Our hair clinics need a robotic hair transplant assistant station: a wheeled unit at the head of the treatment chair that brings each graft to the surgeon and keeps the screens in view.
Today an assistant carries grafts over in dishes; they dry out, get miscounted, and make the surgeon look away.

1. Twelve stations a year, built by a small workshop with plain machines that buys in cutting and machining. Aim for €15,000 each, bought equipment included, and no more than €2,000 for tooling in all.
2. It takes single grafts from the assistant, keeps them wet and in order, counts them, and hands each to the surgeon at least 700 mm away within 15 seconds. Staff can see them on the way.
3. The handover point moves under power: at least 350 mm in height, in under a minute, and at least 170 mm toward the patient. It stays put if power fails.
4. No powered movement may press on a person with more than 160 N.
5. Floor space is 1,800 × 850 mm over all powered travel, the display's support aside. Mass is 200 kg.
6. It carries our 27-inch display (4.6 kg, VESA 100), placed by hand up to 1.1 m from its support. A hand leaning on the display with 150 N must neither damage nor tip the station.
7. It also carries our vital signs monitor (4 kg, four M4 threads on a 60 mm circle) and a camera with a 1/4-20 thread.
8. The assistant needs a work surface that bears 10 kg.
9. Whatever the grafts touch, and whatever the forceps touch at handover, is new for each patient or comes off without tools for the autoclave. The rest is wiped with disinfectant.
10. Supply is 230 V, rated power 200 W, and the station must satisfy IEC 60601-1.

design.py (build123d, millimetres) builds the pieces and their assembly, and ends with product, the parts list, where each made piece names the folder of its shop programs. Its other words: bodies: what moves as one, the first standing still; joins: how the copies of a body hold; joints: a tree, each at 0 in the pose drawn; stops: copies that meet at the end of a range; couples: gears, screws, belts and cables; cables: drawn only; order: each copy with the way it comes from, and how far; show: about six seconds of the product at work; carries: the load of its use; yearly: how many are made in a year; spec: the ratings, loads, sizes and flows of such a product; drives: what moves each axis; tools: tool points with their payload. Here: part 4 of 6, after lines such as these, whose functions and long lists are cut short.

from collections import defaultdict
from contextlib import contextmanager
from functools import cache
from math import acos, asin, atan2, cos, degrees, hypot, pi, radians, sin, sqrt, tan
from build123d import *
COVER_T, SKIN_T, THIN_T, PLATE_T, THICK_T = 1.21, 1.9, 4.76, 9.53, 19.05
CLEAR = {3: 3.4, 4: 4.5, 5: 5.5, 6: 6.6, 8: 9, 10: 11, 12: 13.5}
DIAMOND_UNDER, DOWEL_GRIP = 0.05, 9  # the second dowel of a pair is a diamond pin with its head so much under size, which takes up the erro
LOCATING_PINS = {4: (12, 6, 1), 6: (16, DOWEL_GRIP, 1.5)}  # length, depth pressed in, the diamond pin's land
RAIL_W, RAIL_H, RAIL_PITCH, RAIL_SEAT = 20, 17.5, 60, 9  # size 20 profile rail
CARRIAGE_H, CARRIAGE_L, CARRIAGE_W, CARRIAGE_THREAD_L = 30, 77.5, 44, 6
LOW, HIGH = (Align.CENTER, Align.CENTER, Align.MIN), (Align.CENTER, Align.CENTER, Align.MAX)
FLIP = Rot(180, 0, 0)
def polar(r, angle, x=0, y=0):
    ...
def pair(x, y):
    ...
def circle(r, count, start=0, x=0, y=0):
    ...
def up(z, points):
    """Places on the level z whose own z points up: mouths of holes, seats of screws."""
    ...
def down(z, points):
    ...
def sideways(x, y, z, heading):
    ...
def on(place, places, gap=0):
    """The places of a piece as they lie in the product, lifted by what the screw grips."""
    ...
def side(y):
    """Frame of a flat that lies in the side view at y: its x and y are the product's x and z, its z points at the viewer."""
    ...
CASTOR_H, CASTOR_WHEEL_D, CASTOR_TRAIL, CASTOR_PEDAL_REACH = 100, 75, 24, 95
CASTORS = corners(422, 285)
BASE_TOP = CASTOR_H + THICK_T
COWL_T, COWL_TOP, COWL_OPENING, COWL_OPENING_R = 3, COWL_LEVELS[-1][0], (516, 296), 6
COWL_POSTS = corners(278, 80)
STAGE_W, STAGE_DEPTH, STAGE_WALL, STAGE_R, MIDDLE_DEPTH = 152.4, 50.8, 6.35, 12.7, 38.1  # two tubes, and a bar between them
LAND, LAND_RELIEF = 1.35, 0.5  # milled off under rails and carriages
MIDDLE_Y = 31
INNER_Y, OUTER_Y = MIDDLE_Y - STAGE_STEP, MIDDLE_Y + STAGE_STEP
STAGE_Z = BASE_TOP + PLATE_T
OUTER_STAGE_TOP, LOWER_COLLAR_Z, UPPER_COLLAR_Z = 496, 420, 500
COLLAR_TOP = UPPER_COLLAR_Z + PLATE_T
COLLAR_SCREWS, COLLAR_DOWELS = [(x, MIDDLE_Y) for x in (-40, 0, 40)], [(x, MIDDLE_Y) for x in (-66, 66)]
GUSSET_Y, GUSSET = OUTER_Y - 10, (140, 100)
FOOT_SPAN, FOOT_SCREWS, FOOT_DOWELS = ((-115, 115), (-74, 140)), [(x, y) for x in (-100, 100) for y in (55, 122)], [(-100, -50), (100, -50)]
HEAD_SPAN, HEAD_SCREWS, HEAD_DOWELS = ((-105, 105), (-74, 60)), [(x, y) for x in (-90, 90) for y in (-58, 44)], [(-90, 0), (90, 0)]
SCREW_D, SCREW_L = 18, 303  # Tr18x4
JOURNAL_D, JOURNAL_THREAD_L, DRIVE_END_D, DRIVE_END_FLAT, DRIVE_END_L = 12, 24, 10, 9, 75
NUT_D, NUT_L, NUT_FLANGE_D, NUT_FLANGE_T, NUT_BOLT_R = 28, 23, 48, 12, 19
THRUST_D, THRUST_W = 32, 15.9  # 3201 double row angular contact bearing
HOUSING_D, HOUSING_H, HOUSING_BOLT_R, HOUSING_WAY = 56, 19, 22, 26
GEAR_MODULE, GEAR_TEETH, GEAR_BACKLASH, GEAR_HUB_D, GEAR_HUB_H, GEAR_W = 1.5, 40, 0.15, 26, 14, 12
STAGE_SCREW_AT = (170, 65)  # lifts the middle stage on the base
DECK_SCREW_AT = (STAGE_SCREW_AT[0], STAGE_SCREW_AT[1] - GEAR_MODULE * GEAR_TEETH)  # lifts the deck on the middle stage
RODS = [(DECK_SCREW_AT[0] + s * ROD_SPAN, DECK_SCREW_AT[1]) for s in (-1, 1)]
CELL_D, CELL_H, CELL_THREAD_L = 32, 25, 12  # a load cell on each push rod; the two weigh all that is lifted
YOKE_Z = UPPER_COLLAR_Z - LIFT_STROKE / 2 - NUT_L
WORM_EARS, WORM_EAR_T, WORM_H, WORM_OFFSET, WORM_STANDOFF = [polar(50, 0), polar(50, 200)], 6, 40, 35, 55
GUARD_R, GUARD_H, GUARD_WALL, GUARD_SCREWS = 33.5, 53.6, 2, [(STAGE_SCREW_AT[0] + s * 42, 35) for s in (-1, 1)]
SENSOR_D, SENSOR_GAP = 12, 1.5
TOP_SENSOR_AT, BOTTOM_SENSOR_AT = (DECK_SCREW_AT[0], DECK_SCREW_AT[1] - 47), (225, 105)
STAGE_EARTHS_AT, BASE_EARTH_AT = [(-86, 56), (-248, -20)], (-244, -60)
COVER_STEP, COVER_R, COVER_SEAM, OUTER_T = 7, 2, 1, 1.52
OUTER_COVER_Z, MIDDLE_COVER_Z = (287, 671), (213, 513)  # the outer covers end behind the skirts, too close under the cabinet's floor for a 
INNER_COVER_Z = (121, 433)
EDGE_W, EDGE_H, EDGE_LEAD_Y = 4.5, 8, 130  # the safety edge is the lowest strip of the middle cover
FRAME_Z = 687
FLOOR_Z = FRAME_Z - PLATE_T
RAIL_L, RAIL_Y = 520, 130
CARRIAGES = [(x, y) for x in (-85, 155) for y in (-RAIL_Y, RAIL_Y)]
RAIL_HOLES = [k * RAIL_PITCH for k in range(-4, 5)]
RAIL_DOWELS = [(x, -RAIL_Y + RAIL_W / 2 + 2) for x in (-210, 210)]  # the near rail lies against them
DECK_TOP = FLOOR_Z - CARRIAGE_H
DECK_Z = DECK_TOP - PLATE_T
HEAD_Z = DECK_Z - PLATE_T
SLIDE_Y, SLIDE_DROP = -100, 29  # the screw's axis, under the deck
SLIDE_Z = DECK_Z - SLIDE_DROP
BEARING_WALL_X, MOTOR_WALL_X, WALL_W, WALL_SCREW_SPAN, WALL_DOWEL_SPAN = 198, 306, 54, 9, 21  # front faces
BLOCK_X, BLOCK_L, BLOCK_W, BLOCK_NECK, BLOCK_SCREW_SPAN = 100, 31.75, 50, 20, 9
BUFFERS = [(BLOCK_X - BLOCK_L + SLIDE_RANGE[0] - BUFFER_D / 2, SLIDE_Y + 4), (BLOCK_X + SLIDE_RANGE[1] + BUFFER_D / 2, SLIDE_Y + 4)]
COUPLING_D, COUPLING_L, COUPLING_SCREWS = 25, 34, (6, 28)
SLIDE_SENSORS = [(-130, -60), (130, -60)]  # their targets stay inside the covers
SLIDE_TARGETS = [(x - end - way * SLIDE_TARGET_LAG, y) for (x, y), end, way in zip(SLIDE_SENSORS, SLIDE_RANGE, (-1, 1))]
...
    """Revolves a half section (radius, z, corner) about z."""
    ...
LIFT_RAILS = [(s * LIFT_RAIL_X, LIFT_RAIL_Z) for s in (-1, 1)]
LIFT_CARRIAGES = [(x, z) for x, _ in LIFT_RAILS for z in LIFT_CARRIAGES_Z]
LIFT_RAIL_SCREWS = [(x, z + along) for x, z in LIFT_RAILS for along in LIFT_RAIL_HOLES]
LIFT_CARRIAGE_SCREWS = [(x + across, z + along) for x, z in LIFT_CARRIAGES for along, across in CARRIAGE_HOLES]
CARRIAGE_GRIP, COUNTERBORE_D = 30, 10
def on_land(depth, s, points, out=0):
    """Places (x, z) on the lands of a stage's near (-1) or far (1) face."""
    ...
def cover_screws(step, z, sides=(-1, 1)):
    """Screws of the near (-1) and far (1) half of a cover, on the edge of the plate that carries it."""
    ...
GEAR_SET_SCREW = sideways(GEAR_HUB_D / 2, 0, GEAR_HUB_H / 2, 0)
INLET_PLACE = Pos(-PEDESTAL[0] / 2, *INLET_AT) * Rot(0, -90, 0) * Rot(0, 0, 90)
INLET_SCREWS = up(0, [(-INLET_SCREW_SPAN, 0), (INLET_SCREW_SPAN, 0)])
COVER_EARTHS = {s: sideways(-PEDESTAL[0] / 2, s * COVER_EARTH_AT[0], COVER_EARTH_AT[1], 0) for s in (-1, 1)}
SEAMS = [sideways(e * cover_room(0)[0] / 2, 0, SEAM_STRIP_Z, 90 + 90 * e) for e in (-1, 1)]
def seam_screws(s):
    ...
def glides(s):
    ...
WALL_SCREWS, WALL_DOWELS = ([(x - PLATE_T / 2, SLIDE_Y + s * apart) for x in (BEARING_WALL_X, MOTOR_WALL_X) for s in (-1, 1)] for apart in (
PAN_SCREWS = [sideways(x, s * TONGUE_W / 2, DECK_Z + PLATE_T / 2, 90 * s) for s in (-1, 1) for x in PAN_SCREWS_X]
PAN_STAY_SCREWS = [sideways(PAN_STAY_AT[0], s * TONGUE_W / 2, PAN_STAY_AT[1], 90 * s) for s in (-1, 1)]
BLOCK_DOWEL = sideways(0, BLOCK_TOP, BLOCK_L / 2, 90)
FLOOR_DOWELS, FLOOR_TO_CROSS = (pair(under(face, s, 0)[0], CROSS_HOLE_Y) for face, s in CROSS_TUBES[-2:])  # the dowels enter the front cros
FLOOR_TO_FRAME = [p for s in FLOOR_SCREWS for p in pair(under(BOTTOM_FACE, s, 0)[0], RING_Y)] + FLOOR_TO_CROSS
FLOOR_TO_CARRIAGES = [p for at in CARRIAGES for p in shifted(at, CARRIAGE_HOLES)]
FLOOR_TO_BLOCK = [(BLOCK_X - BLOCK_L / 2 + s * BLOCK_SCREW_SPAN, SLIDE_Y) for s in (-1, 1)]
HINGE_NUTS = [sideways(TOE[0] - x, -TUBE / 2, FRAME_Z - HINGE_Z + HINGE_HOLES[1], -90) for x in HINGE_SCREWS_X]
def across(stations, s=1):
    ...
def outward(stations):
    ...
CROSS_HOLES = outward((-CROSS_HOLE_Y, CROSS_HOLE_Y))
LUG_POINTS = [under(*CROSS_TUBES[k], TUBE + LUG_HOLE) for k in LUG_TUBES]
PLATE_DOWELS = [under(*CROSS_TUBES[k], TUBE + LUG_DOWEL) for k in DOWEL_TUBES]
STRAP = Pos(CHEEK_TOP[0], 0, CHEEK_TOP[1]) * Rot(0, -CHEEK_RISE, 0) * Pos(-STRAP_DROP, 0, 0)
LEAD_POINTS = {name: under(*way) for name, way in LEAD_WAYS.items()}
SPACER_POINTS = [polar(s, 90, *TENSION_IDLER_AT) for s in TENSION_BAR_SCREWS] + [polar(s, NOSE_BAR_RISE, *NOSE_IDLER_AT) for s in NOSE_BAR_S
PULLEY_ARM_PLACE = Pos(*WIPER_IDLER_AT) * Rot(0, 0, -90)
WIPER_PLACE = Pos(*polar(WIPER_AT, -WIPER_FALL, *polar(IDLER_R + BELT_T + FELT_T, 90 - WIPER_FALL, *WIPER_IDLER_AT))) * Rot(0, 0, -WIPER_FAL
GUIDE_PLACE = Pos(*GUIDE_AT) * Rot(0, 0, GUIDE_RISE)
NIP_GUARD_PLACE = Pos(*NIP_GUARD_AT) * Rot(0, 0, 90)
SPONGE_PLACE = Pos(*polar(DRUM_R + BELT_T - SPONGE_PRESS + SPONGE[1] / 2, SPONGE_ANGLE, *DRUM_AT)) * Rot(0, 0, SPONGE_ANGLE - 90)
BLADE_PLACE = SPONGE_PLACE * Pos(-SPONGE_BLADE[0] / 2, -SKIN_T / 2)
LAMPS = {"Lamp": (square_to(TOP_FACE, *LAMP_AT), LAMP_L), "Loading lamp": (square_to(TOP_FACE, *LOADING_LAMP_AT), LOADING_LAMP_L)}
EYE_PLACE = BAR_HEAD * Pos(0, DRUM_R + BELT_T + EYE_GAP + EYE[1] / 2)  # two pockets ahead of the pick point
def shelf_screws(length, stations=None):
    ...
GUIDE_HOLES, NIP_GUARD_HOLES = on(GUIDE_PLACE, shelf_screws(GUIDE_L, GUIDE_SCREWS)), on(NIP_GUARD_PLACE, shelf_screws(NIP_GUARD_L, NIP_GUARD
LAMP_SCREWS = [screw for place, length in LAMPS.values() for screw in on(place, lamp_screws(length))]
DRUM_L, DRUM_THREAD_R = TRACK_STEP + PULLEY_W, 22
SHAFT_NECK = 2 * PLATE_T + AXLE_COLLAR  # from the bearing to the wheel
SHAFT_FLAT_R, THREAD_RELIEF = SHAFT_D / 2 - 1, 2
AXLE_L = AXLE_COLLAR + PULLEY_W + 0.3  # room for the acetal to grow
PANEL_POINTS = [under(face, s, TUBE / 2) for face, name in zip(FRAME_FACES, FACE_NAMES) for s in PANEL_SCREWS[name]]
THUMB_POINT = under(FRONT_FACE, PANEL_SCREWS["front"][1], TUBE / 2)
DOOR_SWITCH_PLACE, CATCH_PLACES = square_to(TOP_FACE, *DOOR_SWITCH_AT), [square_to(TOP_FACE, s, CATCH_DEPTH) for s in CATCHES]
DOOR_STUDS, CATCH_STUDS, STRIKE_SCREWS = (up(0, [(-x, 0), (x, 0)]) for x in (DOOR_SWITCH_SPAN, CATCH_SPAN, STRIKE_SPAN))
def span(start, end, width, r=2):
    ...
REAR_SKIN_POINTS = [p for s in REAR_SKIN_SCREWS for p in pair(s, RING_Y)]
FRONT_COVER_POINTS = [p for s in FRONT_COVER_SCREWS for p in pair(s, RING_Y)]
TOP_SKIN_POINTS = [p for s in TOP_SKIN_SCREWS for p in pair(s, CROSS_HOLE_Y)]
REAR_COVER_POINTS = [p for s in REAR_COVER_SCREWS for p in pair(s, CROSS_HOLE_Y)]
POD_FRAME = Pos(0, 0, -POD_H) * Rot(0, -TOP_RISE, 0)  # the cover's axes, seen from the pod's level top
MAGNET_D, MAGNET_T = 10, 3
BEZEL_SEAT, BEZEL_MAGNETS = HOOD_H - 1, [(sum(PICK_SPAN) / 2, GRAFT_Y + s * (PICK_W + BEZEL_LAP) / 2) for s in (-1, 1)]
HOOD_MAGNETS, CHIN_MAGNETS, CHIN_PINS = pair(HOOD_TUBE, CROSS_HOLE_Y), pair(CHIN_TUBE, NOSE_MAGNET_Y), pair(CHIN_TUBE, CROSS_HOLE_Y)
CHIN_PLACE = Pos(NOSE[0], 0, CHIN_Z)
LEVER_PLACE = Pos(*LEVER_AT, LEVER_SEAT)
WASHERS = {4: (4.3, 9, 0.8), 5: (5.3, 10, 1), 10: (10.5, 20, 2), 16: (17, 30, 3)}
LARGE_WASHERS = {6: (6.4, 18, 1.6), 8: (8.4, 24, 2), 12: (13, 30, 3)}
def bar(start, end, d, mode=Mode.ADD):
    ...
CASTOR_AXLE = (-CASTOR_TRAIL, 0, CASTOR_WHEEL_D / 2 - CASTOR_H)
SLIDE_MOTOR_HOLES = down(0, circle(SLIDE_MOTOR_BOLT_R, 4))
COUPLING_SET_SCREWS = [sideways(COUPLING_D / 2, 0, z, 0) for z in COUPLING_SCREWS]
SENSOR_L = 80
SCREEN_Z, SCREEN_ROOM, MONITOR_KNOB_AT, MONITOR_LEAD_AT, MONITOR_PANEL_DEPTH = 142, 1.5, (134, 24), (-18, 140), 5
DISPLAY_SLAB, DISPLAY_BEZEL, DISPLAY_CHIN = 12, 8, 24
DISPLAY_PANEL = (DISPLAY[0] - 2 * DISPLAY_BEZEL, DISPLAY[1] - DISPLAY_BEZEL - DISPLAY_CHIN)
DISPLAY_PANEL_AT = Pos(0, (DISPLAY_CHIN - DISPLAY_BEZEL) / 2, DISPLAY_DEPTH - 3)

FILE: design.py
def make_display():
    back = DISPLAY_DEPTH - DISPLAY_SLAB
    with BuildPart() as part:
        with BuildSketch(Plane.XY.offset(back)):
            RectangleRounded(*DISPLAY, 3)
        extrude(amount=DISPLAY_SLAB)
        loft([Pos(0, y, z) * Face(rounded_wire(span(-a, a, 2 * b, 15))) for y, z, a, b in ((-20, 0, 170, 100), (-25, back, 235, 145))])
        with Locations(DISPLAY_PANEL_AT):
            Box(*(v + 2 * SCREEN_ROOM for v in DISPLAY_PANEL), 3, align=LOW, mode=Mode.SUBTRACT)
        bar((75, -DISPLAY[1] / 2, back + 6), (75, -DISPLAY[1] / 2 - 42, back + 6), 10)  # menu stick
        boss(4, up(DISPLAY_DEPTH, [(DISPLAY[0] / 2 - 18 - 26 * k, 7 - DISPLAY[1] / 2) for k in range(5)]), 0.6)  # keys
        drill(4, down(0, VESA_HOLES), 10)  # VESA 100
    return part.part


def make_bush():
    """Sold oversize for a press fit."""
    bore, r = PIVOT_D / 2 + 0.01, (BUSH_D + 0.08) / 2
    with BuildPart() as part:
        turn([(bore, BUSH_FLANGE_T, -0.2), (BUSH_FLANGE_D / 2, BUSH_FLANGE_T), (BUSH_FLANGE_D / 2, 0), (r, 0), (r, BUSH_FLANGE_T - BUSH_L, -0.2), (bore, BUSH_FLANGE_T - BUSH_L)])
    return part.part


def grommet(d, squeeze=0.2):
    bore, r = d / 2 - 3.4, d / 2 + squeeze
    with BuildPart() as part:
        turn([(bore, 2, 0.8), (r + 2.5, 2, 1), (r + 2.5, 0), (r, 0), (r, -9, -1), (bore, -9)])
    return part.part


DISC_H = 1.2
SMALL_DISC_H = HUB_RECESS_DEPTH - WASHERS[10][2]  # 1.15 when free


def disc_spring(bore, outside, t, height):
    """As fitted."""
    with BuildPart() as part:
        turn([(bore / 2, height - t), (outside / 2, 0), (outside / 2, t), (bore / 2, height)])
    return part.part


def make_deck_grommet():
    length, width = DECK_WAY
    with BuildPart() as part:
        for grow, height in ((0.4, -9), (6, 2)):
            with BuildSketch():
                SlotCenterToCenter(length, width + grow)
                SlotCenterToCenter(length, width - 8, mode=Mode.SUBTRACT)
            extrude(amount=height)
    return part.part


def make_floor_guard():
    """Lines the floor's cable slot, and stands up round it against liquid."""
    length, width = FLOOR_WAY
    with BuildPart() as part:
        for grow, height in ((0.4, -9), (5, FLOOR_GUARD_H)):
            with BuildSketch():
                SlotCenterToCenter(length, width + grow)
                SlotCenterToCenter(length, width - 4, mode=Mode.SUBTRACT)
            extrude(amount=height)
    return part.part


def make_riser_clamp():
    with BuildPart() as part:
        Box(*RISER_CLAMP, align=LOW)
        for x, d in RISERS.values():
            drill(d, [sideways(x, RISER_CLAMP[1] / 2, RISER_LEVEL, 90)], RISER_CLAMP[1])
        drill(CLEAR[4], up(RISER_CLAMP[2], RISER_CLAMP_HOLES), RISER_CLAMP[2])
    return part.part


def make_tube_plug():
    with BuildPart() as part:
        for size, r, height in ((TUBE, TUBE_R, 3), (TUBE - 2 * TUBE_WALL + 0.08, TUBE_R - TUBE_WALL + 0.04, -12)):
            with BuildSketch():
                RectangleRounded(size, size, r)
            extrude(amount=height)
    return part.part


def make_bearing_nut():
    """KM4."""
    with BuildPart() as part:
        turn([(SHAFT_D / 2, 0), (13, 0), (16, 1.7), (16, 6), (SHAFT_D / 2, 6)])
        with PolarLocations(16, 4):
            Box(4, 4, 6, align=LOW, mode=Mode.SUBTRACT)
    return part.part


def wrap_section(z, d, grow):
    with BuildSketch(Plane.XY.offset(z)) as section:
        Hull([(0, 0, d / 2), (CABLE_DROP + (d - BOOM_D) / 2, 0, 8)], grow)
    return section.sketch


def wrap(stations, knobs=(), strap=0):
    """Neoprene sleeve, stretched shut round a boom and the cables under it."""
    with BuildPart() as part:
        loft([wrap_section(z, d, WRAP_T) for z, d in stations], ruled=True)
        loft([wrap_section(z, d, -WRAP_GRIP) for z, d in stations], ruled=True, mode=Mode.SUBTRACT)
        if knobs:
            drill(10, [sideways(-BOOM_D / 2 - WRAP_T, 0, s, 180) for s in knobs], 2 * WRAP_T)
        if strap:
            with Locations(Pos(CABLE_DROP + 8.5, 0, strap) * Rot(0, -35, 0)):  # the loose end of its strap
                Box(48, 3, 12, align=(Align.MIN, Align.CENTER, Align.CENTER))
    return part.part


WRAP_START, WRAP_END = 55, 680


def make_boom_wrap():
    return wrap([(WRAP_START, BOOM_D), (BOOM_TUBE_END, BOOM_D), (WRAP_END, BOOM_INSERT_D)], BOOM_KNOBS)


def make_outer_wrap():
    return wrap([(WRAP_START - 10, BOOM_D), (OUTER_BOOM_L - WRAP_START, BOOM_D)], strap=150)


def spiral_wrap(bore, length):
    """A band of 10 x 1, wound round a bundle of cables."""
    with BuildPart() as part:
        with BuildLine() as way:
            Helix(12, length - 10, (bore + 1) / 2, (0, 0, 5))
        with BuildSketch(Plane.XZ):
            with Locations(((bore + 1) / 2, 5)):
                Rectangle(1, 10)
        sweep(path=way.line, is_frenet=True)
    return part.part


def cable_tie(wheels):
    """A band round these circles."""
    with BuildPart() as part:
        with BuildSketch():
            Hull(wheels, 2)
            Hull(wheels, mode=Mode.SUBTRACT)
        extrude(amount=12)
    return part.part


def make_cable_tie():
    return cable_tie([(0, 0, BOOM_D / 2), (CABLE_DROP, 0, 8)])


def make_rod_tie():
    return cable_tie([(0, 0, ARM_ROD_D / 2), (9, 0, 3)])


def make_bar_tie():
    y = MONITOR_BAR_W / 2
    return cable_tie([(-PLATE_T, -y, 0.05), (-PLATE_T, y, 0.05), (0, y, 0.05), (3, 0, 3), (0, -y, 0.05)])


def make_arm_clamp():
    """Grips the boom; the friction arm swings under it."""
    y, z = ARM_BALL
    with BuildPart() as part:
        with BuildSketch(Plane.YZ):
            Contour([(-34, -24, 4), (16, -24, 3), (16, 27, 6), (-34, 27, 14)])
            Contour([(-BOOM_INSERT_D / 2, -BOOM_INSERT_D / 2, 17), (20, -BOOM_INSERT_D / 2), (20, BOOM_INSERT_D / 2), (-BOOM_INSERT_D / 2, BOOM_INSERT_D / 2, 17)], Mode.SUBTRACT)
        extrude(amount=21, both=True)
        boss(36, [Pos(0, y, z + 22)], 30)
        bar((-20, -26, -12), (-44, -26, -12), 14)  # the ball's lock knob
        drill(6, [ARM_CLAMP_SCREW], 10)
        with Locations(Pos(0, y, z) * Rot(0, 0, ARM_HEADING - BOOM_HEADING)):
            Cylinder(6.05, 44, align=LOW, mode=Mode.SUBTRACT)
            with Locations((0, 0, 33.9)):
                Cylinder(13, 6.2, arc_size=ARM_SWING + 30, align=(Align.NONE, Align.NONE, Align.MIN), mode=Mode.SUBTRACT)
    return part.part


ARM_CLAMP_SCREW = Pos(0, 0, BOOM_INSERT_D / 2 + 10)
ARM_ELBOW = Vector(*polar(ARM_ROD, -ARM_FALL))
ARM_WRIST = ARM_ELBOW + Vector(*polar(ARM_ROD, ARM_RISE))
ARM_RODS = [Pos(*(start.X, 0, start.Y)) * Rot(0, 90 - angle, 0) * Pos(0, 0, 12) for start, angle in ((Vector(), -ARM_FALL), (ARM_ELBOW, ARM_RISE))]
ARM_ROD_D, ARM_ROD_L = 11, ARM_ROD - 24


def arm_socket():
    with Locations(*ARM_RODS):
        Cylinder(ARM_ROD_D / 2, ARM_ROD_L, align=LOW, mode=Mode.SUBTRACT)


def make_arm_ball():
    with BuildPart() as part:
        turn([(0, -22), (22, -22, 15), (22, 21.9, 10), (6, 21.9), (6, 43.9), (0, 43.9)])
        with Locations((0, 0, 34)):
            Cylinder(12.8, 6, arc_size=30, align=(Align.NONE, Align.NONE, Align.MIN))
        boss(28, [ARM_RODS[0]], 16)
        arm_socket()
    return part.part


def make_arm_lock():
    with BuildPart() as part:
        bar((ARM_ELBOW.X, -16, ARM_ELBOW.Y), (ARM_ELBOW.X, 16, ARM_ELBOW.Y), 30)
        bar((ARM_ELBOW.X, 16, ARM_ELBOW.Y), (ARM_ELBOW.X, 36, ARM_ELBOW.Y), 24)
        boss(19, [ARM_RODS[0] * Pos(0, 0, ARM_ROD_L - 32), ARM_RODS[1] * Pos(0, 0, -8)], 40)
        arm_socket()
    return part.part


def make_arm_head():
    x, _, z = CAMERA_SEAT
    with BuildPart() as part:
        boss(38, [ARM_RODS[1] * Pos(0, 0, ARM_ROD_L - 6)], 24)
        bar((ARM_WRIST.X, 0, ARM_WRIST.Y), (x, 0, z - 14), 10)
        boss(20, [Pos(x, 0, z - 18)], 18)
        boss(6.35, [Pos(x, 0, z)], 5)  # 1/4-20
        arm_socket()
    return part.part


def make_camera():
    """Looks along +x."""
    with BuildPart() as part:
        with BuildSketch(Plane.XZ):
            Contour([(-22, 0, 3), (22, 0, 3), (22, 10), (-8, 14), (-14, 48, 3), (-50, 44, 3)])
        extrude(amount=21, both=True)
        with BuildSketch(Plane.YZ.offset(4)):
            with Locations((0, 24)):
                RectangleRounded(94, 29, 9)
        extrude(amount=24)
        bar((28, 0, 24), (30, 0, 24), 22)
        bar((30, 0, 24), (27, 0, 24), 11, Mode.SUBTRACT)
        drill(6.35, [FLIP], 6)  # 1/4-20
    return part.part


# ================================================================ where each copy lies, on which body, and in what order it goes in
PLACES, BODIES, JOINS, ORDER, STANDARD = defaultdict(list), defaultdict(list), [], [], {}
BENCH = [ORDER]
UP, DOWN, NEAR, FAR, AHEAD, BEHIND = (0, 0, 1), (0, 0, -1), (0, -1, 0), (0, 1, 0), (1, 0, 0), (-1, 0, 0)
SCREW_KINDS = {"Cap": "ISO4762", "Stainless": "ISO4762", "Button": "ISO7380", "Sunk": "ISO10642", "Set": "ISO4026"}


def axis_of(place):
    return [round(v, 5) for v in Plane(place).z_dir]


def point(place, *local):
    return [round(v, 3) for v in (place * Pos(*local)).position]


def copy(piece, place, body):
    PLACES[piece].append(place)
    BODIES[body].append(f"{piece}-{len(PLACES[piece])}")
    return BODIES[body][-1]


def step(names, way=None, travel=0, **words):
    BENCH[-1].append({"put": list(names), **({"from": list(way), "travel": travel} if way else {}), **words})


def first(piece, place, body):
    step([name := copy(piece, place, body)])
    return name


def put(piece, places, body, travel, way=None, joins=()):
    """Copies go in against their own z, along it if travel is negative, or from the way given; joins: (copy, how)."""
    by_way, names = defaultdict(list), []
    for place in places if isinstance(places, list) else [places]:
        names.append(copy(piece, place, body))
        by_way[tuple(way or axis_of(place if travel > 0 else place * FLIP))].append(names[-1])
        JOINS.extend([names[-1], other, how] for other, how in joins)
    for direction, some in by_way.items():
        step(some, direction, abs(travel))
    return names if isinstance(places, list) else names[0]


def screws(kind, m, length, places, body, locked_in=None, travel=0):
    """Those that are locked in a piece take thread locker."""
    piece = f"{kind} screw M{m}x{length}"
    STANDARD[piece] = f"{SCREW_KINDS[kind]} M{m}x{length}"
    return put(piece, places, body, travel or length + 3, joins=[(locked_in, "glue")] if locked_in else ())


def dowels(d, length, mouths, depth, name, body):
    """Pressed so deep into a piece."""
    return put(f"Dowel {d}x{length}", on(Pos(), mouths, -depth), body, depth + 4, joins=[(name, "press")])


def locating_pins(face, points, name, body, d=6):
    """A round dowel and a diamond pin, for two pieces that are reamed each in its own jig."""
    (x0, y0), (x1, y1) = points
    length, grip, _ = LOCATING_PINS[d]
    dowels(d, length, [face * Pos(x0, y0)], grip, name, body)
    place = face * Pos(x1, y1, -grip) * Rot(0, 0, degrees(atan2(y1 - y0, x1 - x0)))
    put("Diamond pin" if d == 6 else "Small diamond pin", place, body, grip + 4, joins=[(name, "press")])


def newest(piece):
    return f"{piece}-{len(PLACES[piece])}"


def wound(piece, place, body, *joins):
    # Wraps and ties are wound on; the endless belts are laid over their slackened pulleys
    step([name := copy(piece, place, body)], in_place="wound")
    JOINS.extend([name, other, how] for other, how in joins)
    return name


@contextmanager
def group(name, way=None, travel=0, **words):
    """What is put inside is built aside, and then goes in as one."""
    BENCH.append([])
    yield
    steps = BENCH.pop()
    BENCH[-1].append({"group": name, "steps": steps})
    step([f"@{name}"], way, travel, **words)


def join(how, name, *others):
    JOINS.extend([name, other, how] for other in others)


SCREW_BEARING = ("Thrust bearing", THRUST_W, "Locknut M12x1", "Bearing housing", HOUSING_H, HOUSING_BOLT_R, "Cap")
DRUM_BEARING = ("Drum bearing", DRUM_BEARING_W, "Bearing nut", "Drum housing", DRUM_HOUSING_H, DRUM_BOLT_R, "Stainless")


def thrust_bearing(shaft, plate, seat, fixed, turning, clock=0, kit=SCREW_BEARING):
    """Bearing, nut and dowelled housing on a journal whose shoulder lies at the seat; the nut takes thread locker."""
    bearing, width, lock, shell, height, bolt_r, kind = kit
    housing = seat * Rot(0, 0, clock)
    locating_pins(housing, circle(bolt_r, 2), plate, fixed, 4)
    step([copy(f"{bearing} inner", seat, turning), copy(f"{bearing} outer", seat, fixed)], axis_of(seat), DRIVE_END_L + 5)
    put(lock, seat * Pos(0, 0, width), turning, DRIVE_END_L, joins=[(shaft, "glue")])
    put(shell, housing, fixed, DRIVE_END_L + 5)
    screws(kind, 5, height + 11, on(housing, up(height, circle(bolt_r, 4, 45))), fixed)


def worm_drive(name, seat, fixed, turning):
    """The gear motor's hollow output slides onto the flatted end."""
    put("Motor standoff", on(seat, up(0, WORM_EARS)), fixed, 12)
    motor = seat * Pos(0, 0, WORM_STANDOFF)
    step([copy(name, motor, fixed), copy(f"{name} output", motor, turning)], axis_of(seat), 40)
    screws("Cap", 5, 16, on(motor, up(WORM_EAR_T, WORM_EARS)), fixed)


def end_collar(screw, body):
    end = screw * Pos(0, 0, -SCREW_L) * FLIP
    put("End collar", end, body, 10)
    screws("Cap", 8, 16, end * Pos(0, 0, LARGE_WASHERS[8][2]), body, newest("Lead screw"))


def nut_screws(place, body):
    screws("Cap", 5, 20, on(place, up(NUT_FLANGE_T, circle(NUT_BOLT_R, 3))), body)


def earth(place, body):
    """The coat is masked under each lug."""
    put("Earth lug", place, body, 5)
    screws("Cap", 5, 10, place * Pos(0, 0, 1), body)


def earth_stud(place, sheet, t, body):
    put("Stud M5x10", place, body, -14, joins=[(sheet, "press")])
    put("Earth lug", place * Pos(0, 0, t), body, 12)
    put("Nut M5", place * Pos(0, 0, t + 1), body, 12)


def limit_sensor(tip, plate, body):
    """Screwed through a plate whose far face is so far behind the sensor's tip."""
    put("Limit sensor", tip, body, plate + 3)
    put("Locknut M12x1", tip * Pos(0, 0, plate), body, SENSOR_L - plate + 3)


# ---- base
first("Base plate", Pos(0, 0, CASTOR_H), "base")
CASTOR_PLACES = [Pos(x, y, CASTOR_H) for x, y in CASTORS]
for k, castor in enumerate(CASTOR_PLACES, 1):
    step([copy("Castor stem", castor, "base"), copy("Castor fork", castor, f"castor {k}"), copy("Castor wheel", castor * Pos(*CASTOR_AXLE) * Rot(-90, 0, 0), f"wheel {k}")], DOWN, 20)
    join("glue", f"Castor stem-{k}", "Base plate-1")  # thread locker
locating_pins(Pos(0, 0, BASE_TOP), FOOT_DOWELS, "Base plate-1", "base")
put("Cowl standoff", up(BASE_TOP, COWL_POSTS), "base", 12)
put("Base cowl", Pos(), "base", 120)
put("Cowl washer", up(COWL_TOP + COWL_T, COWL_POSTS), "base", 10)
screws("Button", 6, 12, up(COWL_TOP + COWL_T + LARGE_WASHERS[6][2], COWL_POSTS), "base")

# ---- lift column: one motor turns two screws, which raise the middle stage on the base and the deck on the middle stage
INNER, MIDDLE, OUTER = (Pos(0, y, STAGE_Z) for y in (INNER_Y, MIDDLE_Y, OUTER_Y))
DECK_SCREW_CLOCK = 180 / GEAR_TEETH - 90  # its gear's set screw faces the near side
STAGE_SCREW = Pos(*STAGE_SCREW_AT, COLLAR_TOP)
DECK_SCREW = Pos(*DECK_SCREW_AT, COLLAR_TOP) * Rot(0, 0, DECK_SCREW_CLOCK)
YOKE = Pos(*DECK_SCREW_AT, YOKE_Z)
BASE_EARTH = Pos(*BASE_EARTH_AT, LOWER_COLLAR_Z + PLATE_T)
STAGE_EARTHS = [place * Rot(0, 0, turned) for place, turned in zip(up(COLLAR_TOP, STAGE_EARTHS_AT), (180, 0))]
CELLS = up(DECK_Z - CELL_H, RODS)
TARGET_H = 8  # the head of an M8 screw
LIFT_SENSOR_TIPS = [Pos(*at, z + PLATE_T + SENSOR_GAP) for at, z in ((TOP_SENSOR_AT, UPPER_COLLAR_Z - NUT_L), (BOTTOM_SENSOR_AT, LOWER_COLLAR_Z + TARGET_H))]


def lift_rails(stage, depth, body):
    put("Lift rail", on(stage, on_land(depth, 1, LIFT_RAILS)), body, 10)
    screws("Cap", 5, 16, on(stage, on_land(depth, 1, LIFT_RAIL_SCREWS), RAIL_SEAT), body, travel=28)


def lift_carriages(stage, depth, grip, length, body):
    put("Carriage", [p * FLIP for p in on(stage, on_land(depth, -1, LIFT_CARRIAGES), CARRIAGE_H)], body, -10)
    screws("Cap", 5, length, [p * FLIP for p in on(stage, on_land(depth, -1, LIFT_CARRIAGE_SCREWS), -grip)], body, travel=depth + 8)


with group("outer stage", UP, 120):
    first("Column foot", Pos(0, 0, BASE_TOP), "base")
    put("Outer stage", OUTER, "base", 10, joins=[("Column foot-1", "weld")])
    put("Lower collar", Pos(0, 0, LOWER_COLLAR_Z), "base", 90, joins=[("Outer stage-1", "weld")])
    put("Collar gusset", side(GUSSET_Y + PLATE_T) * Pos(STAGE_W / 2, LOWER_COLLAR_Z), "base", 150, FAR, [("Outer stage-1", "weld"), ("Lower collar-1", "weld")])
    lift_carriages(OUTER, STAGE_DEPTH, STAGE_WALL - LAND, 10, "base")
    stage_nut = Pos(*STAGE_SCREW_AT, LOWER_COLLAR_Z + PLATE_T) * Rot(0, 0, 90)
    step([copy("Lead screw", STAGE_SCREW, "stage screw"), copy("Lead nut", stage_nut, "base")], UP, 240)
    nut_screws(stage_nut, "base")
    end_collar(STAGE_SCREW, "stage screw")
    screws("Cap", 8, 10, Pos(*BOTTOM_SENSOR_AT, LOWER_COLLAR_Z + PLATE_T), "base")
    earth(BASE_EARTH, "base")
screws("Cap", 10, 25, up(STAGE_Z, FOOT_SCREWS), "base")
put("Inner cover", [Pos(0, 0, INNER_COVER_Z[0]) * Rot(0, 0, turned) for turned in (0, 180)], "base", 330)
screws("Button", 5, 10, on(Pos(), cover_screws(2, LOWER_COLLAR_Z + PLATE_T / 2), COVER_T), "base")
with group("upper stages", UP, 470):
    first("Middle stage", MIDDLE, "middle stage")
    lift_carriages(MIDDLE, MIDDLE_DEPTH, CARRIAGE_GRIP, 35, "middle stage")
    lift_rails(MIDDLE, MIDDLE_DEPTH, "middle stage")
    locating_pins(Pos(0, 0, UPPER_COLLAR_Z), COLLAR_DOWELS, "Middle stage-1", "middle stage")
    put("Upper collar", Pos(0, 0, UPPER_COLLAR_Z), "middle stage", 12)
    screws("Cap", 8, 25, up(COLLAR_TOP, COLLAR_SCREWS), "middle stage")
    with group("top stage", UP, 400):
        first("Inner stage", INNER, "deck")
        put("Column head", Pos(0, 0, HEAD_Z), "deck", 10, joins=[("Inner stage-1", "weld")])
        lift_rails(INNER, STAGE_DEPTH, "deck")
        locating_pins(Pos(0, 0, DECK_Z), HEAD_DOWELS, "Column head-1", "deck")
    with group("yoke", DOWN, 400):
        step([copy("Lead screw", DECK_SCREW, "deck screw"), copy("Lead nut", YOKE * FLIP, "deck")])
        put("Lift yoke", YOKE, "deck", 330)
        nut_screws(YOKE * FLIP, "deck")
        end_collar(DECK_SCREW, "deck screw")
    thrust_bearing("Lead screw-2", "Upper collar-1", DECK_SCREW, "middle stage", "deck screw", -DECK_SCREW_CLOCK)
    put("Push rod", up(YOKE_Z + PLATE_T, RODS), "deck", 240)
    screws("Cap", 8, 25, down(YOKE_Z, RODS), "deck")
thrust_bearing("Lead screw-1", "Upper collar-1", STAGE_SCREW, "middle stage", "stage screw")
for screw, body in ((STAGE_SCREW, "stage screw"), (DECK_SCREW, "deck screw")):
    gear = screw * Pos(0, 0, JOURNAL_THREAD_L)
    put("Lift gear", gear, body, DRIVE_END_L)
    screws("Set", 5, 8, gear * GEAR_SET_SCREW * Pos(0, 0, -1), body, newest("Lift gear"))
put("Gear guard", Pos(0, 0, COLLAR_TOP), "middle stage", DRIVE_END_L + 5)
screws("Cap", 4, 60, up(COLLAR_TOP + GUARD_H, GUARD_SCREWS), "middle stage")
for tip in LIFT_SENSOR_TIPS:
    limit_sensor(tip, COLLAR_TOP - tip.position.Z, "middle stage")
worm_drive("Lift motor", STAGE_SCREW, "middle stage", "stage screw")
for k, cell in enumerate(CELLS, 1):
    put("Load cell", cell, "deck", CELL_THREAD_L + 4, joins=[(f"Push rod-{k}", "glue")])  # thread locker
for lug in STAGE_EARTHS:
    earth(lug, "middle stage")
for turned, way, name in ((0, NEAR, "near middle cover"), (180, FAR, "far middle cover")):
    with group(name, way, 170):
        cover = first("Middle cover", Pos(0, 0, MIDDLE_COVER_Z[0]) * Rot(0, 0, turned), "middle stage")
        put("Safety edge", PLACES["Middle cover"][-1] * Pos(0, 0, -EDGE_H), "middle stage", -12, joins=[(cover, "glue")])
screws("Button", 5, 10, on(Pos(), cover_screws(1, UPPER_COLLAR_Z + PLATE_T / 2), COVER_T), "middle stage")


# ---- deck with the slide
def along_slide(x):
    return Pos(x, SLIDE_Y, SLIDE_Z) * Location(Plane.YZ)


SLIDE_SCREW, SLIDE_MOTOR = (along_slide(x) * Rot(0, 0, -90) for x in (BEARING_WALL_X, MOTOR_WALL_X))
COUPLING = SLIDE_MOTOR * Pos(0, 0, -PLATE_T - 1.5 - COUPLING_L)
SUPPLY = Pos(*SUPPLY_AT, DECK_Z) * Rot(0, 180, 0)
SENSOR_BOX_PLACE, AMPLIFIER_PLACE, *DECK_EARTHS = down(DECK_Z, [SENSOR_BOX_AT, AMPLIFIER_AT, *DECK_EARTHS_AT])
SLIDE_SENSOR_TIPS = down(FLOOR_Z - TARGET_H - SENSOR_GAP, SLIDE_SENSORS)

with group("deck", UP, 120):
    first("Deck", Pos(0, 0, DECK_Z), "deck")
    with group("slide drive", DOWN, 80):
        slide_nut = along_slide(BLOCK_X) * Rot(0, 0, 90)
        step([copy("Lead screw", SLIDE_SCREW, "slide screw"), copy("Lead nut", slide_nut, "cabinet")])
        nut_block = put("Nut block", along_slide(BLOCK_X - BLOCK_L), "cabinet", -210)
        nut_screws(slide_nut, "cabinet")
        dowels(4, 12, [PLACES["Nut block"][0] * BLOCK_DOWEL], 6, nut_block, "cabinet")
        bearing_wall = put("Bearing wall", along_slide(BEARING_WALL_X - PLATE_T), "deck", 100)
        locating_pins(Pos(0, 0, DECK_Z), WALL_DOWELS[:2], bearing_wall, "deck", 4)
        thrust_bearing("Lead screw-3", bearing_wall, SLIDE_SCREW, "deck", "slide screw", 45)
        put("Coupling", COUPLING, "slide screw", 25)
        with group("slide motor", AHEAD, 30):
            locating_pins(Pos(0, 0, DECK_Z), WALL_DOWELS[2:], first("Motor wall", along_slide(MOTOR_WALL_X - PLATE_T), "deck"), "deck", 4)
            step([copy("Slide motor", SLIDE_MOTOR, "deck"), copy("Slide motor shaft", SLIDE_MOTOR, "slide screw")], AHEAD, 30)
            screws("Cap", 4, 16, on(SLIDE_MOTOR, SLIDE_MOTOR_HOLES, PLATE_T), "deck")
    screws("Sunk", 5, 20, up(DECK_TOP, WALL_SCREWS), "deck")
    screws("Set", 5, 8, on(COUPLING, COUPLING_SET_SCREWS, -0.5), "slide screw", "Coupling-1")
    put("Power supply", SUPPLY, "deck", 10)
    screws("Cap", 4, 10, on(SUPPLY, up(SUPPLY_EAR_T, SUPPLY_HOLES)), "deck")
    for piece, place, ears in (("Sensor box", SENSOR_BOX_PLACE, SENSOR_BOX_HOLES), ("Load amplifier", AMPLIFIER_PLACE, AMPLIFIER_HOLES)):
        put(piece, place, "deck", 10)
        screws("Button", 4, 12, on(place, up(4, ears)), "deck")
    for lug in DECK_EARTHS:
        earth(lug, "deck")
    for tip in SLIDE_SENSOR_TIPS:
        limit_sensor(tip, tip.position.Z - DECK_Z, "deck")
    dowels(4, 12, up(DECK_TOP, RAIL_DOWELS), 8, "Deck-1", "deck")
    put("Rail", up(DECK_TOP, pair(0, RAIL_Y)), "deck", 10)
    screws("Cap", 5, 16, up(DECK_TOP + RAIL_SEAT, [p for x in RAIL_HOLES for p in pair(x, RAIL_Y)]), "deck", travel=28)
    put("Carriage", up(DECK_TOP, CARRIAGES[:2]), "cabinet", 220, BEHIND)
    put("Carriage", up(DECK_TOP, CARRIAGES[2:]), "cabinet", 150, AHEAD)
    put("Buffer", up(DECK_TOP, BUFFERS), "deck", 12)
    put("Deck grommet", Pos(*DECK_WAY_AT, DECK_TOP), "deck", 12, joins=[("Deck-1", "press")])
    put("Lid standoff", up(DECK_TOP, PAN_LID_SCREWS), "deck", 12)
    put("Pan lid", Pos(0, 0, DECK_TOP + PAN_LID_RISE), "deck", 15)
    screws("Button", 5, 10, up(DECK_TOP + PAN_LID_RISE + SKIN_T, PAN_LID_SCREWS), "deck")
screws("Sunk", 10, 20, up(DECK_TOP, HEAD_SCREWS), "deck")
screws("Sunk", 8, 20, up(DECK_TOP, RODS), "deck")
with group("floor", UP, 20):
    first("Floor plate", Pos(0, 0, FLOOR_Z), "cabinet")
    screws("Stainless", 8, 10, down(FLOOR_Z, SLIDE_TARGETS), "cabinet")
    dowels(6, 16, up(FRAME_Z, FLOOR_DOWELS), 9, "Floor plate-1", "cabinet")
    put("Floor guard", Pos(RISER_CLAMP_AT[0], DECK_WAY_AT[1], FRAME_Z), "cabinet", 12, joins=[("Floor plate-1", "press")])
put("Carriage screw", up(FRAME_Z + WASHERS[5][2], FLOOR_TO_CARRIAGES), "cabinet", 19)
screws("Stainless", 6, 20, up(FRAME_Z, FLOOR_TO_BLOCK), "cabinet")
tray_feet = put("Tray foot", up(FRAME_Z, TRAY_FEET), "cabinet", 12)

# ---- cabinet frame, welded in a jig
PLATE_FRONT, PLATE_BACK = side(BELT_PLATE_Y), side(BELT_PLATE_Y + PLATE_T)
POST = Pos(POST_X, 0, POST_Z)
BAFFLE_NUTS = on(FRONT_FACE, down(-TUBE, [(s, -RING_Y) for s in FRONT_COVER_SCREWS]))
TABLE = Pos(REAR_X, 0, FRAME_Z + TABLE_TUBE + TUBE / 2) * Rot(0, 0, 180)
LEVER = FRONT_FACE * LEVER_PLACE


def side_ring(y):
    """Five tubes, each laid in from the side."""
    names = [first("Rear tube", REAR_FACE * Pos(0, y, 0), "cabinet")]
    for name, face in zip(FACE_NAMES[1:], FRAME_FACES[1:]):
        names.append(put(f"{name.capitalize()} tube", face * Pos(0, y, 0), "cabinet", 30, NEAR, [(names[-1], "weld")]))
    join("weld", names[0], names[-1])
    return dict(zip(FACE_NAMES, names))


def rivet_nuts(m, places, tube):
    put(f"Rivet nut M{m}", places, "cabinet", 14, joins=[(tube, "crimp")])


with group("frame", UP, 40):
    far_ring, cross, beside = side_ring(RING_Y), [], []
    for face, s in CROSS_TUBES:
        beside.append(FACE_NAMES[[face is f for f in FRAME_FACES].index(True)])
        cross.append(put("Nose rung" if beside[-1] == "nose" else "Cross tube", face * Pos(s, 0, 0) * Rot(0, 0, 90), "cabinet", 30, NEAR, [(far_ring[beside[-1]], "weld")]))
    bulkhead = put("Bulkhead", side(LUG_Y), "cabinet", 260, joins=[(tube, "weld") for tube in cross])
    with group("near ring", NEAR, 30):
        near_ring = side_ring(-RING_Y)
    for tube, name in zip(cross, beside):
        join("weld", tube, near_ring[name])
    lugs = {}
    for k in LUG_TUBES:
        face, s = CROSS_TUBES[k]
        lugs[k] = put("Plate lug", face * Pos(s, 0, -TUBE) * side(LUG_Y + PLATE_T), "cabinet", 10, axis_of(face * FLIP), [(cross[k], "weld")])
    put("Lever bracket", LEVER * Pos(0, 0, -THIN_T), "cabinet", 10, FAR, [(near_ring["front"], "weld")])
    cheeks = put("Saddle cheek", [side(y + THIN_T / 2) * Pos(POST_X, POST_Z - PLATE_T) for y in (-CHEEK_Y, CHEEK_Y)], "cabinet", 40, axis_of(TOP_FACE), [(cross[2], "weld"), (cross[3], "weld")])
    put("Post shelf", POST * Pos(0, 0, -PLATE_T), "cabinet", 10, joins=[(c, "weld") for c in cheeks])
    put("Saddle strap", STRAP, "cabinet", 10, joins=[(c, "weld") for c in cheeks])
    arms = put("Table arm", on(TABLE, up(0, pair(0, TABLE_ARM_Y))), "cabinet", 10, BEHIND, [(cross[0], "weld")])
    # Dowels and rivet nuts are set after the frame is coated.
    for k, at in zip(DOWEL_TUBES, PLATE_DOWELS):
        dowels(8, 16, [side(LUG_Y) * Pos(*at)], DOWEL_GRIP, lugs[k], "cabinet")
    locating_pins(POST, POST_DOWELS, "Post shelf-1", "cabinet")
    for arm, name in zip(PLACES["Table arm"], arms):
        rivet_nuts(5, on(arm, outward(TABLE_SCREWS)), name)
    for s, tubes in ((1, far_ring), (-1, near_ring)):
        for name, face in zip(FACE_NAMES, FRAME_FACES):
            rivet_nuts(5, on(face * Pos(0, s * RING_Y, 0), across(PANEL_SCREWS[name], s) + outward(SKIN_SCREWS[name])), tubes[name])
    for (face, s), tube, name in zip(CROSS_TUBES, cross, beside):
        if name in ("top", "front") or tube == cross[-1]:
            rivet_nuts(5, on(face * Pos(s, 0, 0) * Rot(0, 0, 90), CROSS_HOLES), tube)
    rivet_nuts(5, BAFFLE_NUTS, near_ring["front"])
    rivet_nuts(4, on(BOTTOM_FACE * Pos(0, -RING_Y, 0), HINGE_NUTS), near_ring["bottom"])
screws("Button", 5, 20, down(FLOOR_Z, FLOOR_TO_FRAME), "cabinet")


# ---- outer covers and motor pan
def outer_half(piece, s):
    cover = first(piece, Pos(0, 0, OUTER_COVER_Z[0]), "deck")
    earth_stud(COVER_EARTHS[s], cover, OUTER_T, "deck")
    put("Glide", glides(s), "deck", 5, joins=[(cover, "glue")])


with group("near cover", NEAR, 180):
    outer_half("Near cover", -1)
with group("far cover", FAR, 200):
    outer_half("Far cover", 1)
    put("Seam strip", SEAMS, "deck", 10)
    screws("Button", 4, 6, seam_screws(1), "deck")
    put("Clinch nut M3", [p * Pos(0, 0, -OUTER_T) * FLIP for p in on(INLET_PLACE, INLET_SCREWS)], "deck", 5, joins=[("Far cover-1", "press")])
    put("Mains inlet", INLET_PLACE, "deck", 35)
    screws("Button", 3, 8, on(INLET_PLACE, INLET_SCREWS, 2.5), "deck")
    put("Inlet boot", INLET_PLACE, "deck", -30, joins=[("Mains inlet-1", "press")])
screws("Button", 5, 10, on(Pos(), cover_screws(0, DECK_Z + PLATE_T / 2), OUTER_T), "deck")
screws("Button", 4, 6, seam_screws(-1), "deck")
MAINS_PLUG = INLET_PLACE * Pos(0, -14, 0)
put("Mains plug", MAINS_PLUG, "deck", 20, joins=[("Mains inlet-1", "press")])  # its contacts grip the inlet's pins
with group("pan", AHEAD, 170):
    first("Motor pan", Pos(0, 0, PAN_Z[0]), "deck")
    put("Pan stay", PAN_STAY_SCREWS[0] * FLIP, "deck", 90, UP)
    screws("Button", 5, 10, on(Pos(), PAN_STAY_SCREWS, SKIN_T), "deck")
    put("Safety pad", Pos(0, 0, PAN_Z[0] - PAD_T), "deck", -10, joins=[("Motor pan-1", "glue")])
screws("Button", 5, 10, on(Pos(), PAN_SCREWS, SKIN_T), "deck")


# ---- conveyor
def roller(piece, seat, body):
    """A pulley with its two bearings, on an axle that one screw holds to the carrier."""
    put("Axle", seat, "cabinet", 10)
    hub = seat * Pos(0, 0, AXLE_COLLAR)
    with group(body, axis_of(seat), PULLEY_W + 5):
        wheel = first(piece, hub, body)
        for end in (hub * Pos(0, 0, ROLLER_W) * FLIP, hub * Pos(0, 0, PULLEY_W - ROLLER_W)):
            step(rings := [copy("Roller bearing outer", end, body), copy("Roller bearing inner", end, "cabinet")], axis_of(end), 12)
            join("press", rings[0], wheel)
    put("Hub cap", seat * Pos(0, 0, AXLE_L), "cabinet", 10)
    screws("Button", 6, 70, seat * Pos(0, 0, AXLE_L + CAP_T), "cabinet")
    ROLLERS[body] = (wheel, hub)


def shaft_wheel(piece, shaft, seat, r, length, body):
    """A wheel on a shaft that a double row bearing behind the belt plate carries."""
    shaft, hub = put(shaft, seat, body, -100), seat * FLIP * Pos(0, 0, SHAFT_NECK)
    thrust_bearing(shaft, "Belt plate-1", seat, "cabinet", body, kit=DRUM_BEARING)
    wheel = put(piece, hub, body, length + 5)
    put("Hub cap", hub * Pos(0, 0, length - CAP_LAND), body, 10)
    screws("Button", 6, 16, hub * Pos(0, 0, length - CAP_LAND + CAP_T), body, shaft)
    screws("Set", 6, 12, hub * sideways(SHAFT_FLAT_R + 12, 0, length / 2, 0), body, wheel, travel=r)


def shelf_on_plate(place, length):
    screws("Button", 4, 10, on(PLATE_FRONT * place, shelf_screws(length), SKIN_T), "cabinet")


def cable_clamp(place):
    put("Riser clamp", place, "cabinet", 10)
    screws("Stainless", 4, 30, on(place, up(RISER_CLAMP[2], RISER_CLAMP_HOLES)), "cabinet")


ROLLERS = {}
DRUM_SEAT, DRIVE_SEAT = PLATE_BACK * Pos(*DRUM_AT) * Rot(0, 180, 0), PLATE_BACK * Pos(*RETURN_PULLEY_AT) * FLIP
TENSION_BAR, NOSE_BAR = (side(BAR_Y + PLATE_T) * Pos(*at) * Rot(0, 0, angle) for at, angle in ((TENSION_IDLER_AT, 90), (NOSE_IDLER_AT, NOSE_BAR_RISE)))
EYES = {name: NOSE_BAR * EYE_PLACE * Pos(0, 0, PLATE_T + EYE_STANDOFF + k * EYE[2]) for k, name in enumerate(("pocket sensor", "graft sensor"))}
BOARD_PLACE = PLATE_BACK * Pos(*BOARD_AT) * Rot(0, 180, 0) * Pos(0, 0, BOARD_STANDOFF)
RISER_GRIP, POST_GRIP, *PLATE_EARTHS = on(PLATE_BACK, down(0, [RISER_CLAMP_AT, POST_GRIP_AT, *PLATE_EARTHS_AT]))
with group("conveyor", NEAR, 380):
    first("Belt plate", PLATE_BACK, "cabinet")
    shaft_wheel("Drum", "Drum shaft", DRUM_SEAT, DRUM_R, DRUM_L, "drum")
    shaft_wheel("Return pulley", "Drive shaft", DRIVE_SEAT, RETURN_R, PULLEY_W, "return pulley")
    arm = PLATE_FRONT * PULLEY_ARM_PLACE
    put("Pulley arm", arm, "cabinet", 10)
    screws("Button", 8, 20, on(arm, up(PLATE_T, [(s, 0) for s in ARM_SCREWS])), "cabinet")
    roller("Idler", arm * Pos(0, 0, PLATE_T), "wiper idler")
    wound("Return belt", PLATE_FRONT * Pos(0, 0, PLATE_T + AXLE_COLLAR + (PULLEY_W - BELT_W) / 2), "cabinet")
    with group("wiper", NEAR, 90):
        first("Wiper bracket", PLATE_FRONT * WIPER_PLACE, "cabinet")
        put("Wiper felt", PLATE_FRONT * WIPER_PLACE * Pos(WIPER_L / 2, 0, PLATE_T + AXLE_COLLAR + PULLEY_W / 2) * Rot(90, 0, 0), "cabinet", 10, joins=[("Wiper bracket-1", "glue")])
    shelf_on_plate(WIPER_PLACE, WIPER_L)
    put("Sponge bracket", PLATE_FRONT * BLADE_PLACE, "cabinet", 160)
    shelf_on_plate(BLADE_PLACE, SPONGE_BLADE[0])
    for piece, (place, _) in LAMPS.items():
        put(piece, PLATE_FRONT * place, "cabinet", 10)
    screws("Button", 4, 12, on(PLATE_FRONT, LAMP_SCREWS, 3), "cabinet")
    put("Lead grommet", on(PLATE_FRONT, up(0, LEAD_POINTS.values())), "cabinet", 12, joins=[("Belt plate-1", "press")])
    put("Bar spacer", on(PLATE_FRONT, up(0, SPACER_POINTS)), "cabinet", 10)
    screws("Button", 8, 20, on(PLATE_BACK, down(0, SPACER_POINTS)), "cabinet")
    put("Tension bar", TENSION_BAR, "cabinet", 10)
    screws("Button", 8, 20, on(TENSION_BAR, up(PLATE_T, [(s, 0) for s in TENSION_BAR_SCREWS])), "cabinet")
    roller("Idler", TENSION_BAR * Pos(0, 0, PLATE_T), "tension idler")
    put("Board standoff", on(BOARD_PLACE, up(-BOARD_STANDOFF, BOARD_HOLES)), "cabinet", 8)
    put("Controller board", BOARD_PLACE, "cabinet", 10)
    screws("Button", 3, 8, on(BOARD_PLACE, up(BOARD_T, BOARD_HOLES)), "cabinet")
    for lug in PLATE_EARTHS:
        earth(lug, "cabinet")
    cable_clamp(RISER_GRIP)
    cable_clamp(POST_GRIP)
screws("Button", 6, 20, on(PLATE_FRONT, up(0, LUG_POINTS)), "cabinet")
worm_drive("Conveyor motor", DRIVE_SEAT, "cabinet", "return pulley")
with group("nose bar", axis_of(NOSE_FACE), 340):
    first("Nose bar", NOSE_BAR, "cabinet")
    roller("Idler", NOSE_BAR * Pos(0, 0, PLATE_T), "nose idler")
    roller("Nose pulley", NOSE_BAR * Pos(NOSE_BAR_L, 0, PLATE_T), "nose pulley")
    put("Sensor standoff", on(NOSE_BAR * EYE_PLACE, up(PLATE_T, EYE_HOLES)), "cabinet", 8)
    for name, eye in EYES.items():
        put(name.capitalize(), eye, "cabinet", 10)
    screws("Stainless", 3, 30, on(EYES["graft sensor"], up(EYE[2], EYE_HOLES)), "cabinet")
put("Bar knob", on(NOSE_BAR, up(PLATE_T, [(s, 0) for s in NOSE_BAR_SCREWS])), "cabinet", 23)
put("Sponge", side(GRAFT_Y) * SPONGE_PLACE, "cabinet", BELT_W + 10, joins=[("Sponge bracket-1", "press")])
put("Drip guide", PLATE_FRONT * GUIDE_PLACE, "cabinet", GUIDE_L + 10, axis_of(PLATE_FRONT * GUIDE_PLACE * Rot(0, 90, 0)))
step([copy("Guard screw", place, "cabinet") for place in on(PLATE_FRONT, GUIDE_HOLES, SKIN_T)], path=[[0, -120, 0], [-3, 0, 4], [0, -140, 0]])  # over the gutter's lip
wound("Graft belt", side(GRAFT_Y + BELT_W / 2), "cabinet")
put("Nip guard", PLATE_FRONT * NIP_GUARD_PLACE, "cabinet", 260)
put("Guard screw", on(PLATE_FRONT, NIP_GUARD_HOLES, SKIN_T), "cabinet", 260)
FRAME_EARTH = ROOF * Pos(TOP_SKIN_SCREWS[0], LUG_Y + PLATE_T, -TUBE - LUG_EARTH) * Rot(-90, 0, 0) * Rot(0, 0, 90)
earth(FRAME_EARTH, "cabinet")
step([copy("Drip tray", Pos(*TRAY_AT, FRAME_Z + TRAY_FOOT_H), "cabinet")], path=[[-30, 0, 3], [0, -260, 0]])
join("rests", "Drip tray-1", *tray_feet)
step([copy("Waste tub", Pos(*TUB_AT, FRAME_Z), "cabinet")], path=[[0, 0, 48], [0, -260, 0]])
join("rests", "Waste tub-1", "Floor plate-1")

# ---- skins
put("Skin standoff", on(ROOF, up(0, TOP_SKIN_POINTS + REAR_COVER_POINTS)), "cabinet", 12)
put("Top skin", TOP_FACE, "cabinet", 40, UP)
step([copy("Jog lever", LEVER, "cabinet"), copy("Jog knob", LEVER * Pos(0, 0, LEVER_REACH), "cabinet")], axis_of(LEVER), LEVER_L + 5)
put("Locknut M12x1", LEVER * Pos(0, 0, -THIN_T) * FLIP, "cabinet", LEVER_L)
put("Nose pin", on(FRONT_FACE, up(0, CHIN_PINS)), "cabinet", 13)
with group("nose", axis_of(FRONT_FACE), 140):
    first("Nose hood", NOSE_FACE, "cabinet")
    put("Magnet", on(NOSE_FACE, up(0, HOOD_MAGNETS)), "cabinet", -8, joins=[("Nose hood-1", "glue"), (cross[beside.index("nose")], "magnet")])
    magnets = put("Magnet", on(NOSE_FACE, up(BEZEL_SEAT - MAGNET_T, BEZEL_MAGNETS)), "cabinet", 8, joins=[("Nose hood-1", "glue")])
    with group("chin", DOWN, 20):
        first("Nose chin", CHIN_PLACE, "cabinet")
        put("Magnet", on(FRONT_FACE, up(0, CHIN_MAGNETS)), "cabinet", -8, joins=[("Nose chin-1", "glue"), (cross[beside.index("front")], "magnet")])
    join("glue", "Nose chin-1", "Nose hood-1")
    put("Rib seal", side(RIB_SPAN[1]), "cabinet", 15, BEHIND, [("Nose hood-1", "glue"), ("Nose chin-1", "glue")])
put("Pick bezel", NOSE_FACE * Pos(0, 0, BEZEL_SEAT), "cabinet", 10, joins=[(magnet, "magnet") for magnet in magnets])
SOCKET = FRONT_FACE * Pos(*SOCKET_AT, FRONT_COVER_H + SKIN_T)
with group("front cover", axis_of(FRONT_FACE), 80):
    first("Front cover", FRONT_FACE, "cabinet")
    put("Pedal socket", SOCKET, "cabinet", 20)
    put("Locknut M12x1", SOCKET * Pos(0, 0, -SKIN_T) * FLIP, "cabinet", 20)
screws("Button", 5, 12, on(FRONT_FACE, up(SKIN_T, FRONT_COVER_POINTS)), "cabinet")
BAFFLE = FRONT_FACE * Pos(0, -RING_Y, -TUBE - SKIN_T)
put("Front baffle", BAFFLE, "cabinet", 150, NEAR)
screws("Button", 5, 12, on(Pos(), BAFFLE_NUTS, SKIN_T), "cabinet")
with group("rear skin", BEHIND, TABLE_ARM_L + 10):
    first("Rear skin", REAR_FACE, "cabinet")
    put("Clinch nut M4", on(REAR_FACE, down(0, HATCH_STUDS)), "cabinet", 5, joins=[("Rear skin-1", "press")])
    hatch_studs = put("Hatch stud", on(REAR_FACE, up(SKIN_T, HATCH_STUDS)), "cabinet", 10)
screws("Button", 5, 12, on(REAR_FACE, up(SKIN_T, REAR_SKIN_POINTS)), "cabinet")
step([copy("Rear hatch", REAR_FACE * Pos(0, 0, SKIN_T), "cabinet")], path=[[0, 0, HATCH_LIFT], [-20, 0, 0]])
join("rests", "Rear hatch-1", *hatch_studs)
POD = TOP_FACE * Pos(0, 0, SKIN_T) * POD_FRAME.inverse()
STOP_BUTTON = POD * Pos(BUTTON_X, 0, 0)
with group("loading cover", axis_of(TOP_FACE), 60):
    first("Loading cover", TOP_FACE, "cabinet")
    put("Port liner", TOP_FACE * Pos(*PORT_AT) * FLIP, "cabinet", 10, joins=[("Loading cover-1", "glue")])
    with group("pod", axis_of(TOP_FACE), 10):
        first("Button pod", POD, "cabinet")
        put("Insert M4", on(TOP_FACE, down(SKIN_T, POD_SCREWS)), "cabinet", 10, joins=[("Button pod-1", "press")])  # melted in
        put("Stop button", STOP_BUTTON, "cabinet", 30)
        put("Stop button nut", STOP_BUTTON * Pos(0, 0, -PRINT_WALL) * FLIP, "cabinet", 70)
    screws("Button", 4, 8, on(TOP_FACE, down(0, POD_SCREWS)), "cabinet")
screws("Button", 5, 12, on(TOP_FACE, up(SKIN_T, TOP_SKIN_POINTS + REAR_COVER_POINTS)), "cabinet")
put("Port pane", TOP_FACE * Pos(PORT_AT[0] - PORT_PLAY / 2, PORT_AT[1], PRINT_WALL - PORT_DEPTH), "cabinet", PORT_DEPTH + 5, joins=[("Port liner-1", "rests")])
step([copy("Bulkhead seal", side(BULKHEAD_Y), "cabinet")], in_place="poured")
join("glue", "Bulkhead seal-1", bulkhead)
put("Post foot", POST, "cabinet", 120)
screws("Button", 4, 12, on(POST, up(PRINT_WALL, SHELF_HOLES)), "cabinet")
screws("Button", 4, 20, STRAP * Pos(0, 0, FOOT_SCREW_SEAT), "cabinet")
NEAR_PANEL, FAR_PANEL, WINDOW = side(-FRAME_Y), side(CABINET_W / 2), side(-CABINET_W / 2)
FAN_PLACE, DOOR_SWITCH = FAR_PANEL * Pos(*FAN_AT, SKIN_T), NEAR_PANEL * DOOR_SWITCH_PLACE * FLIP
with group("far panel", FAR, 60):
    earth_stud(PANEL_EARTH := FAR_PANEL * Pos(*PANEL_EARTH_AT), first("Far panel", FAR_PANEL, "cabinet"), SKIN_T, "cabinet")
    put("Fan", FAN_PLACE, "cabinet", 10)
    intake = FAR_PANEL * Pos(*FAN_AT) * FLIP
    put("Filter mat", intake, "cabinet", 10)
    put("Fan filter", intake, "cabinet", 12)
    screws("Button", 4, 12, on(intake, up(FILTER_EAR_T, FAN_HOLES)), "cabinet", travel=22)
screws("Button", 5, 12, on(FAR_PANEL, down(0, PANEL_POINTS)), "cabinet")
with group("near panel", NEAR, 60):
    first("Near panel", NEAR_PANEL, "cabinet")
    for piece, place, studs in (("Door switch", DOOR_SWITCH, DOOR_STUDS), *(("Window catch", NEAR_PANEL * catch * FLIP, CATCH_STUDS) for catch in CATCH_PLACES)):
        put("Stud M3x10", on(place, studs, -SKIN_T), "cabinet", -14, joins=[("Near panel-1", "press")])
        put(piece, place, "cabinet", 12)
        put("Nut M3", on(place, studs, 4), "cabinet", 8)
screws("Button", 5, 12, on(NEAR_PANEL, up(SKIN_T, [p for p in PANEL_POINTS if p != THUMB_POINT])), "cabinet")
put("Thumb screw", NEAR_PANEL * Pos(*THUMB_POINT, SKIN_T), "cabinet", 16)

HINGES = [Pos(x, HINGE_Y, HINGE_Z) for x in HINGES_X]
put("Hinge spacer", on(NEAR_PANEL, up(SKIN_T, [(x, HINGE_Z - HINGE_HOLES[1]) for x in HINGES_X])), "cabinet", 10)
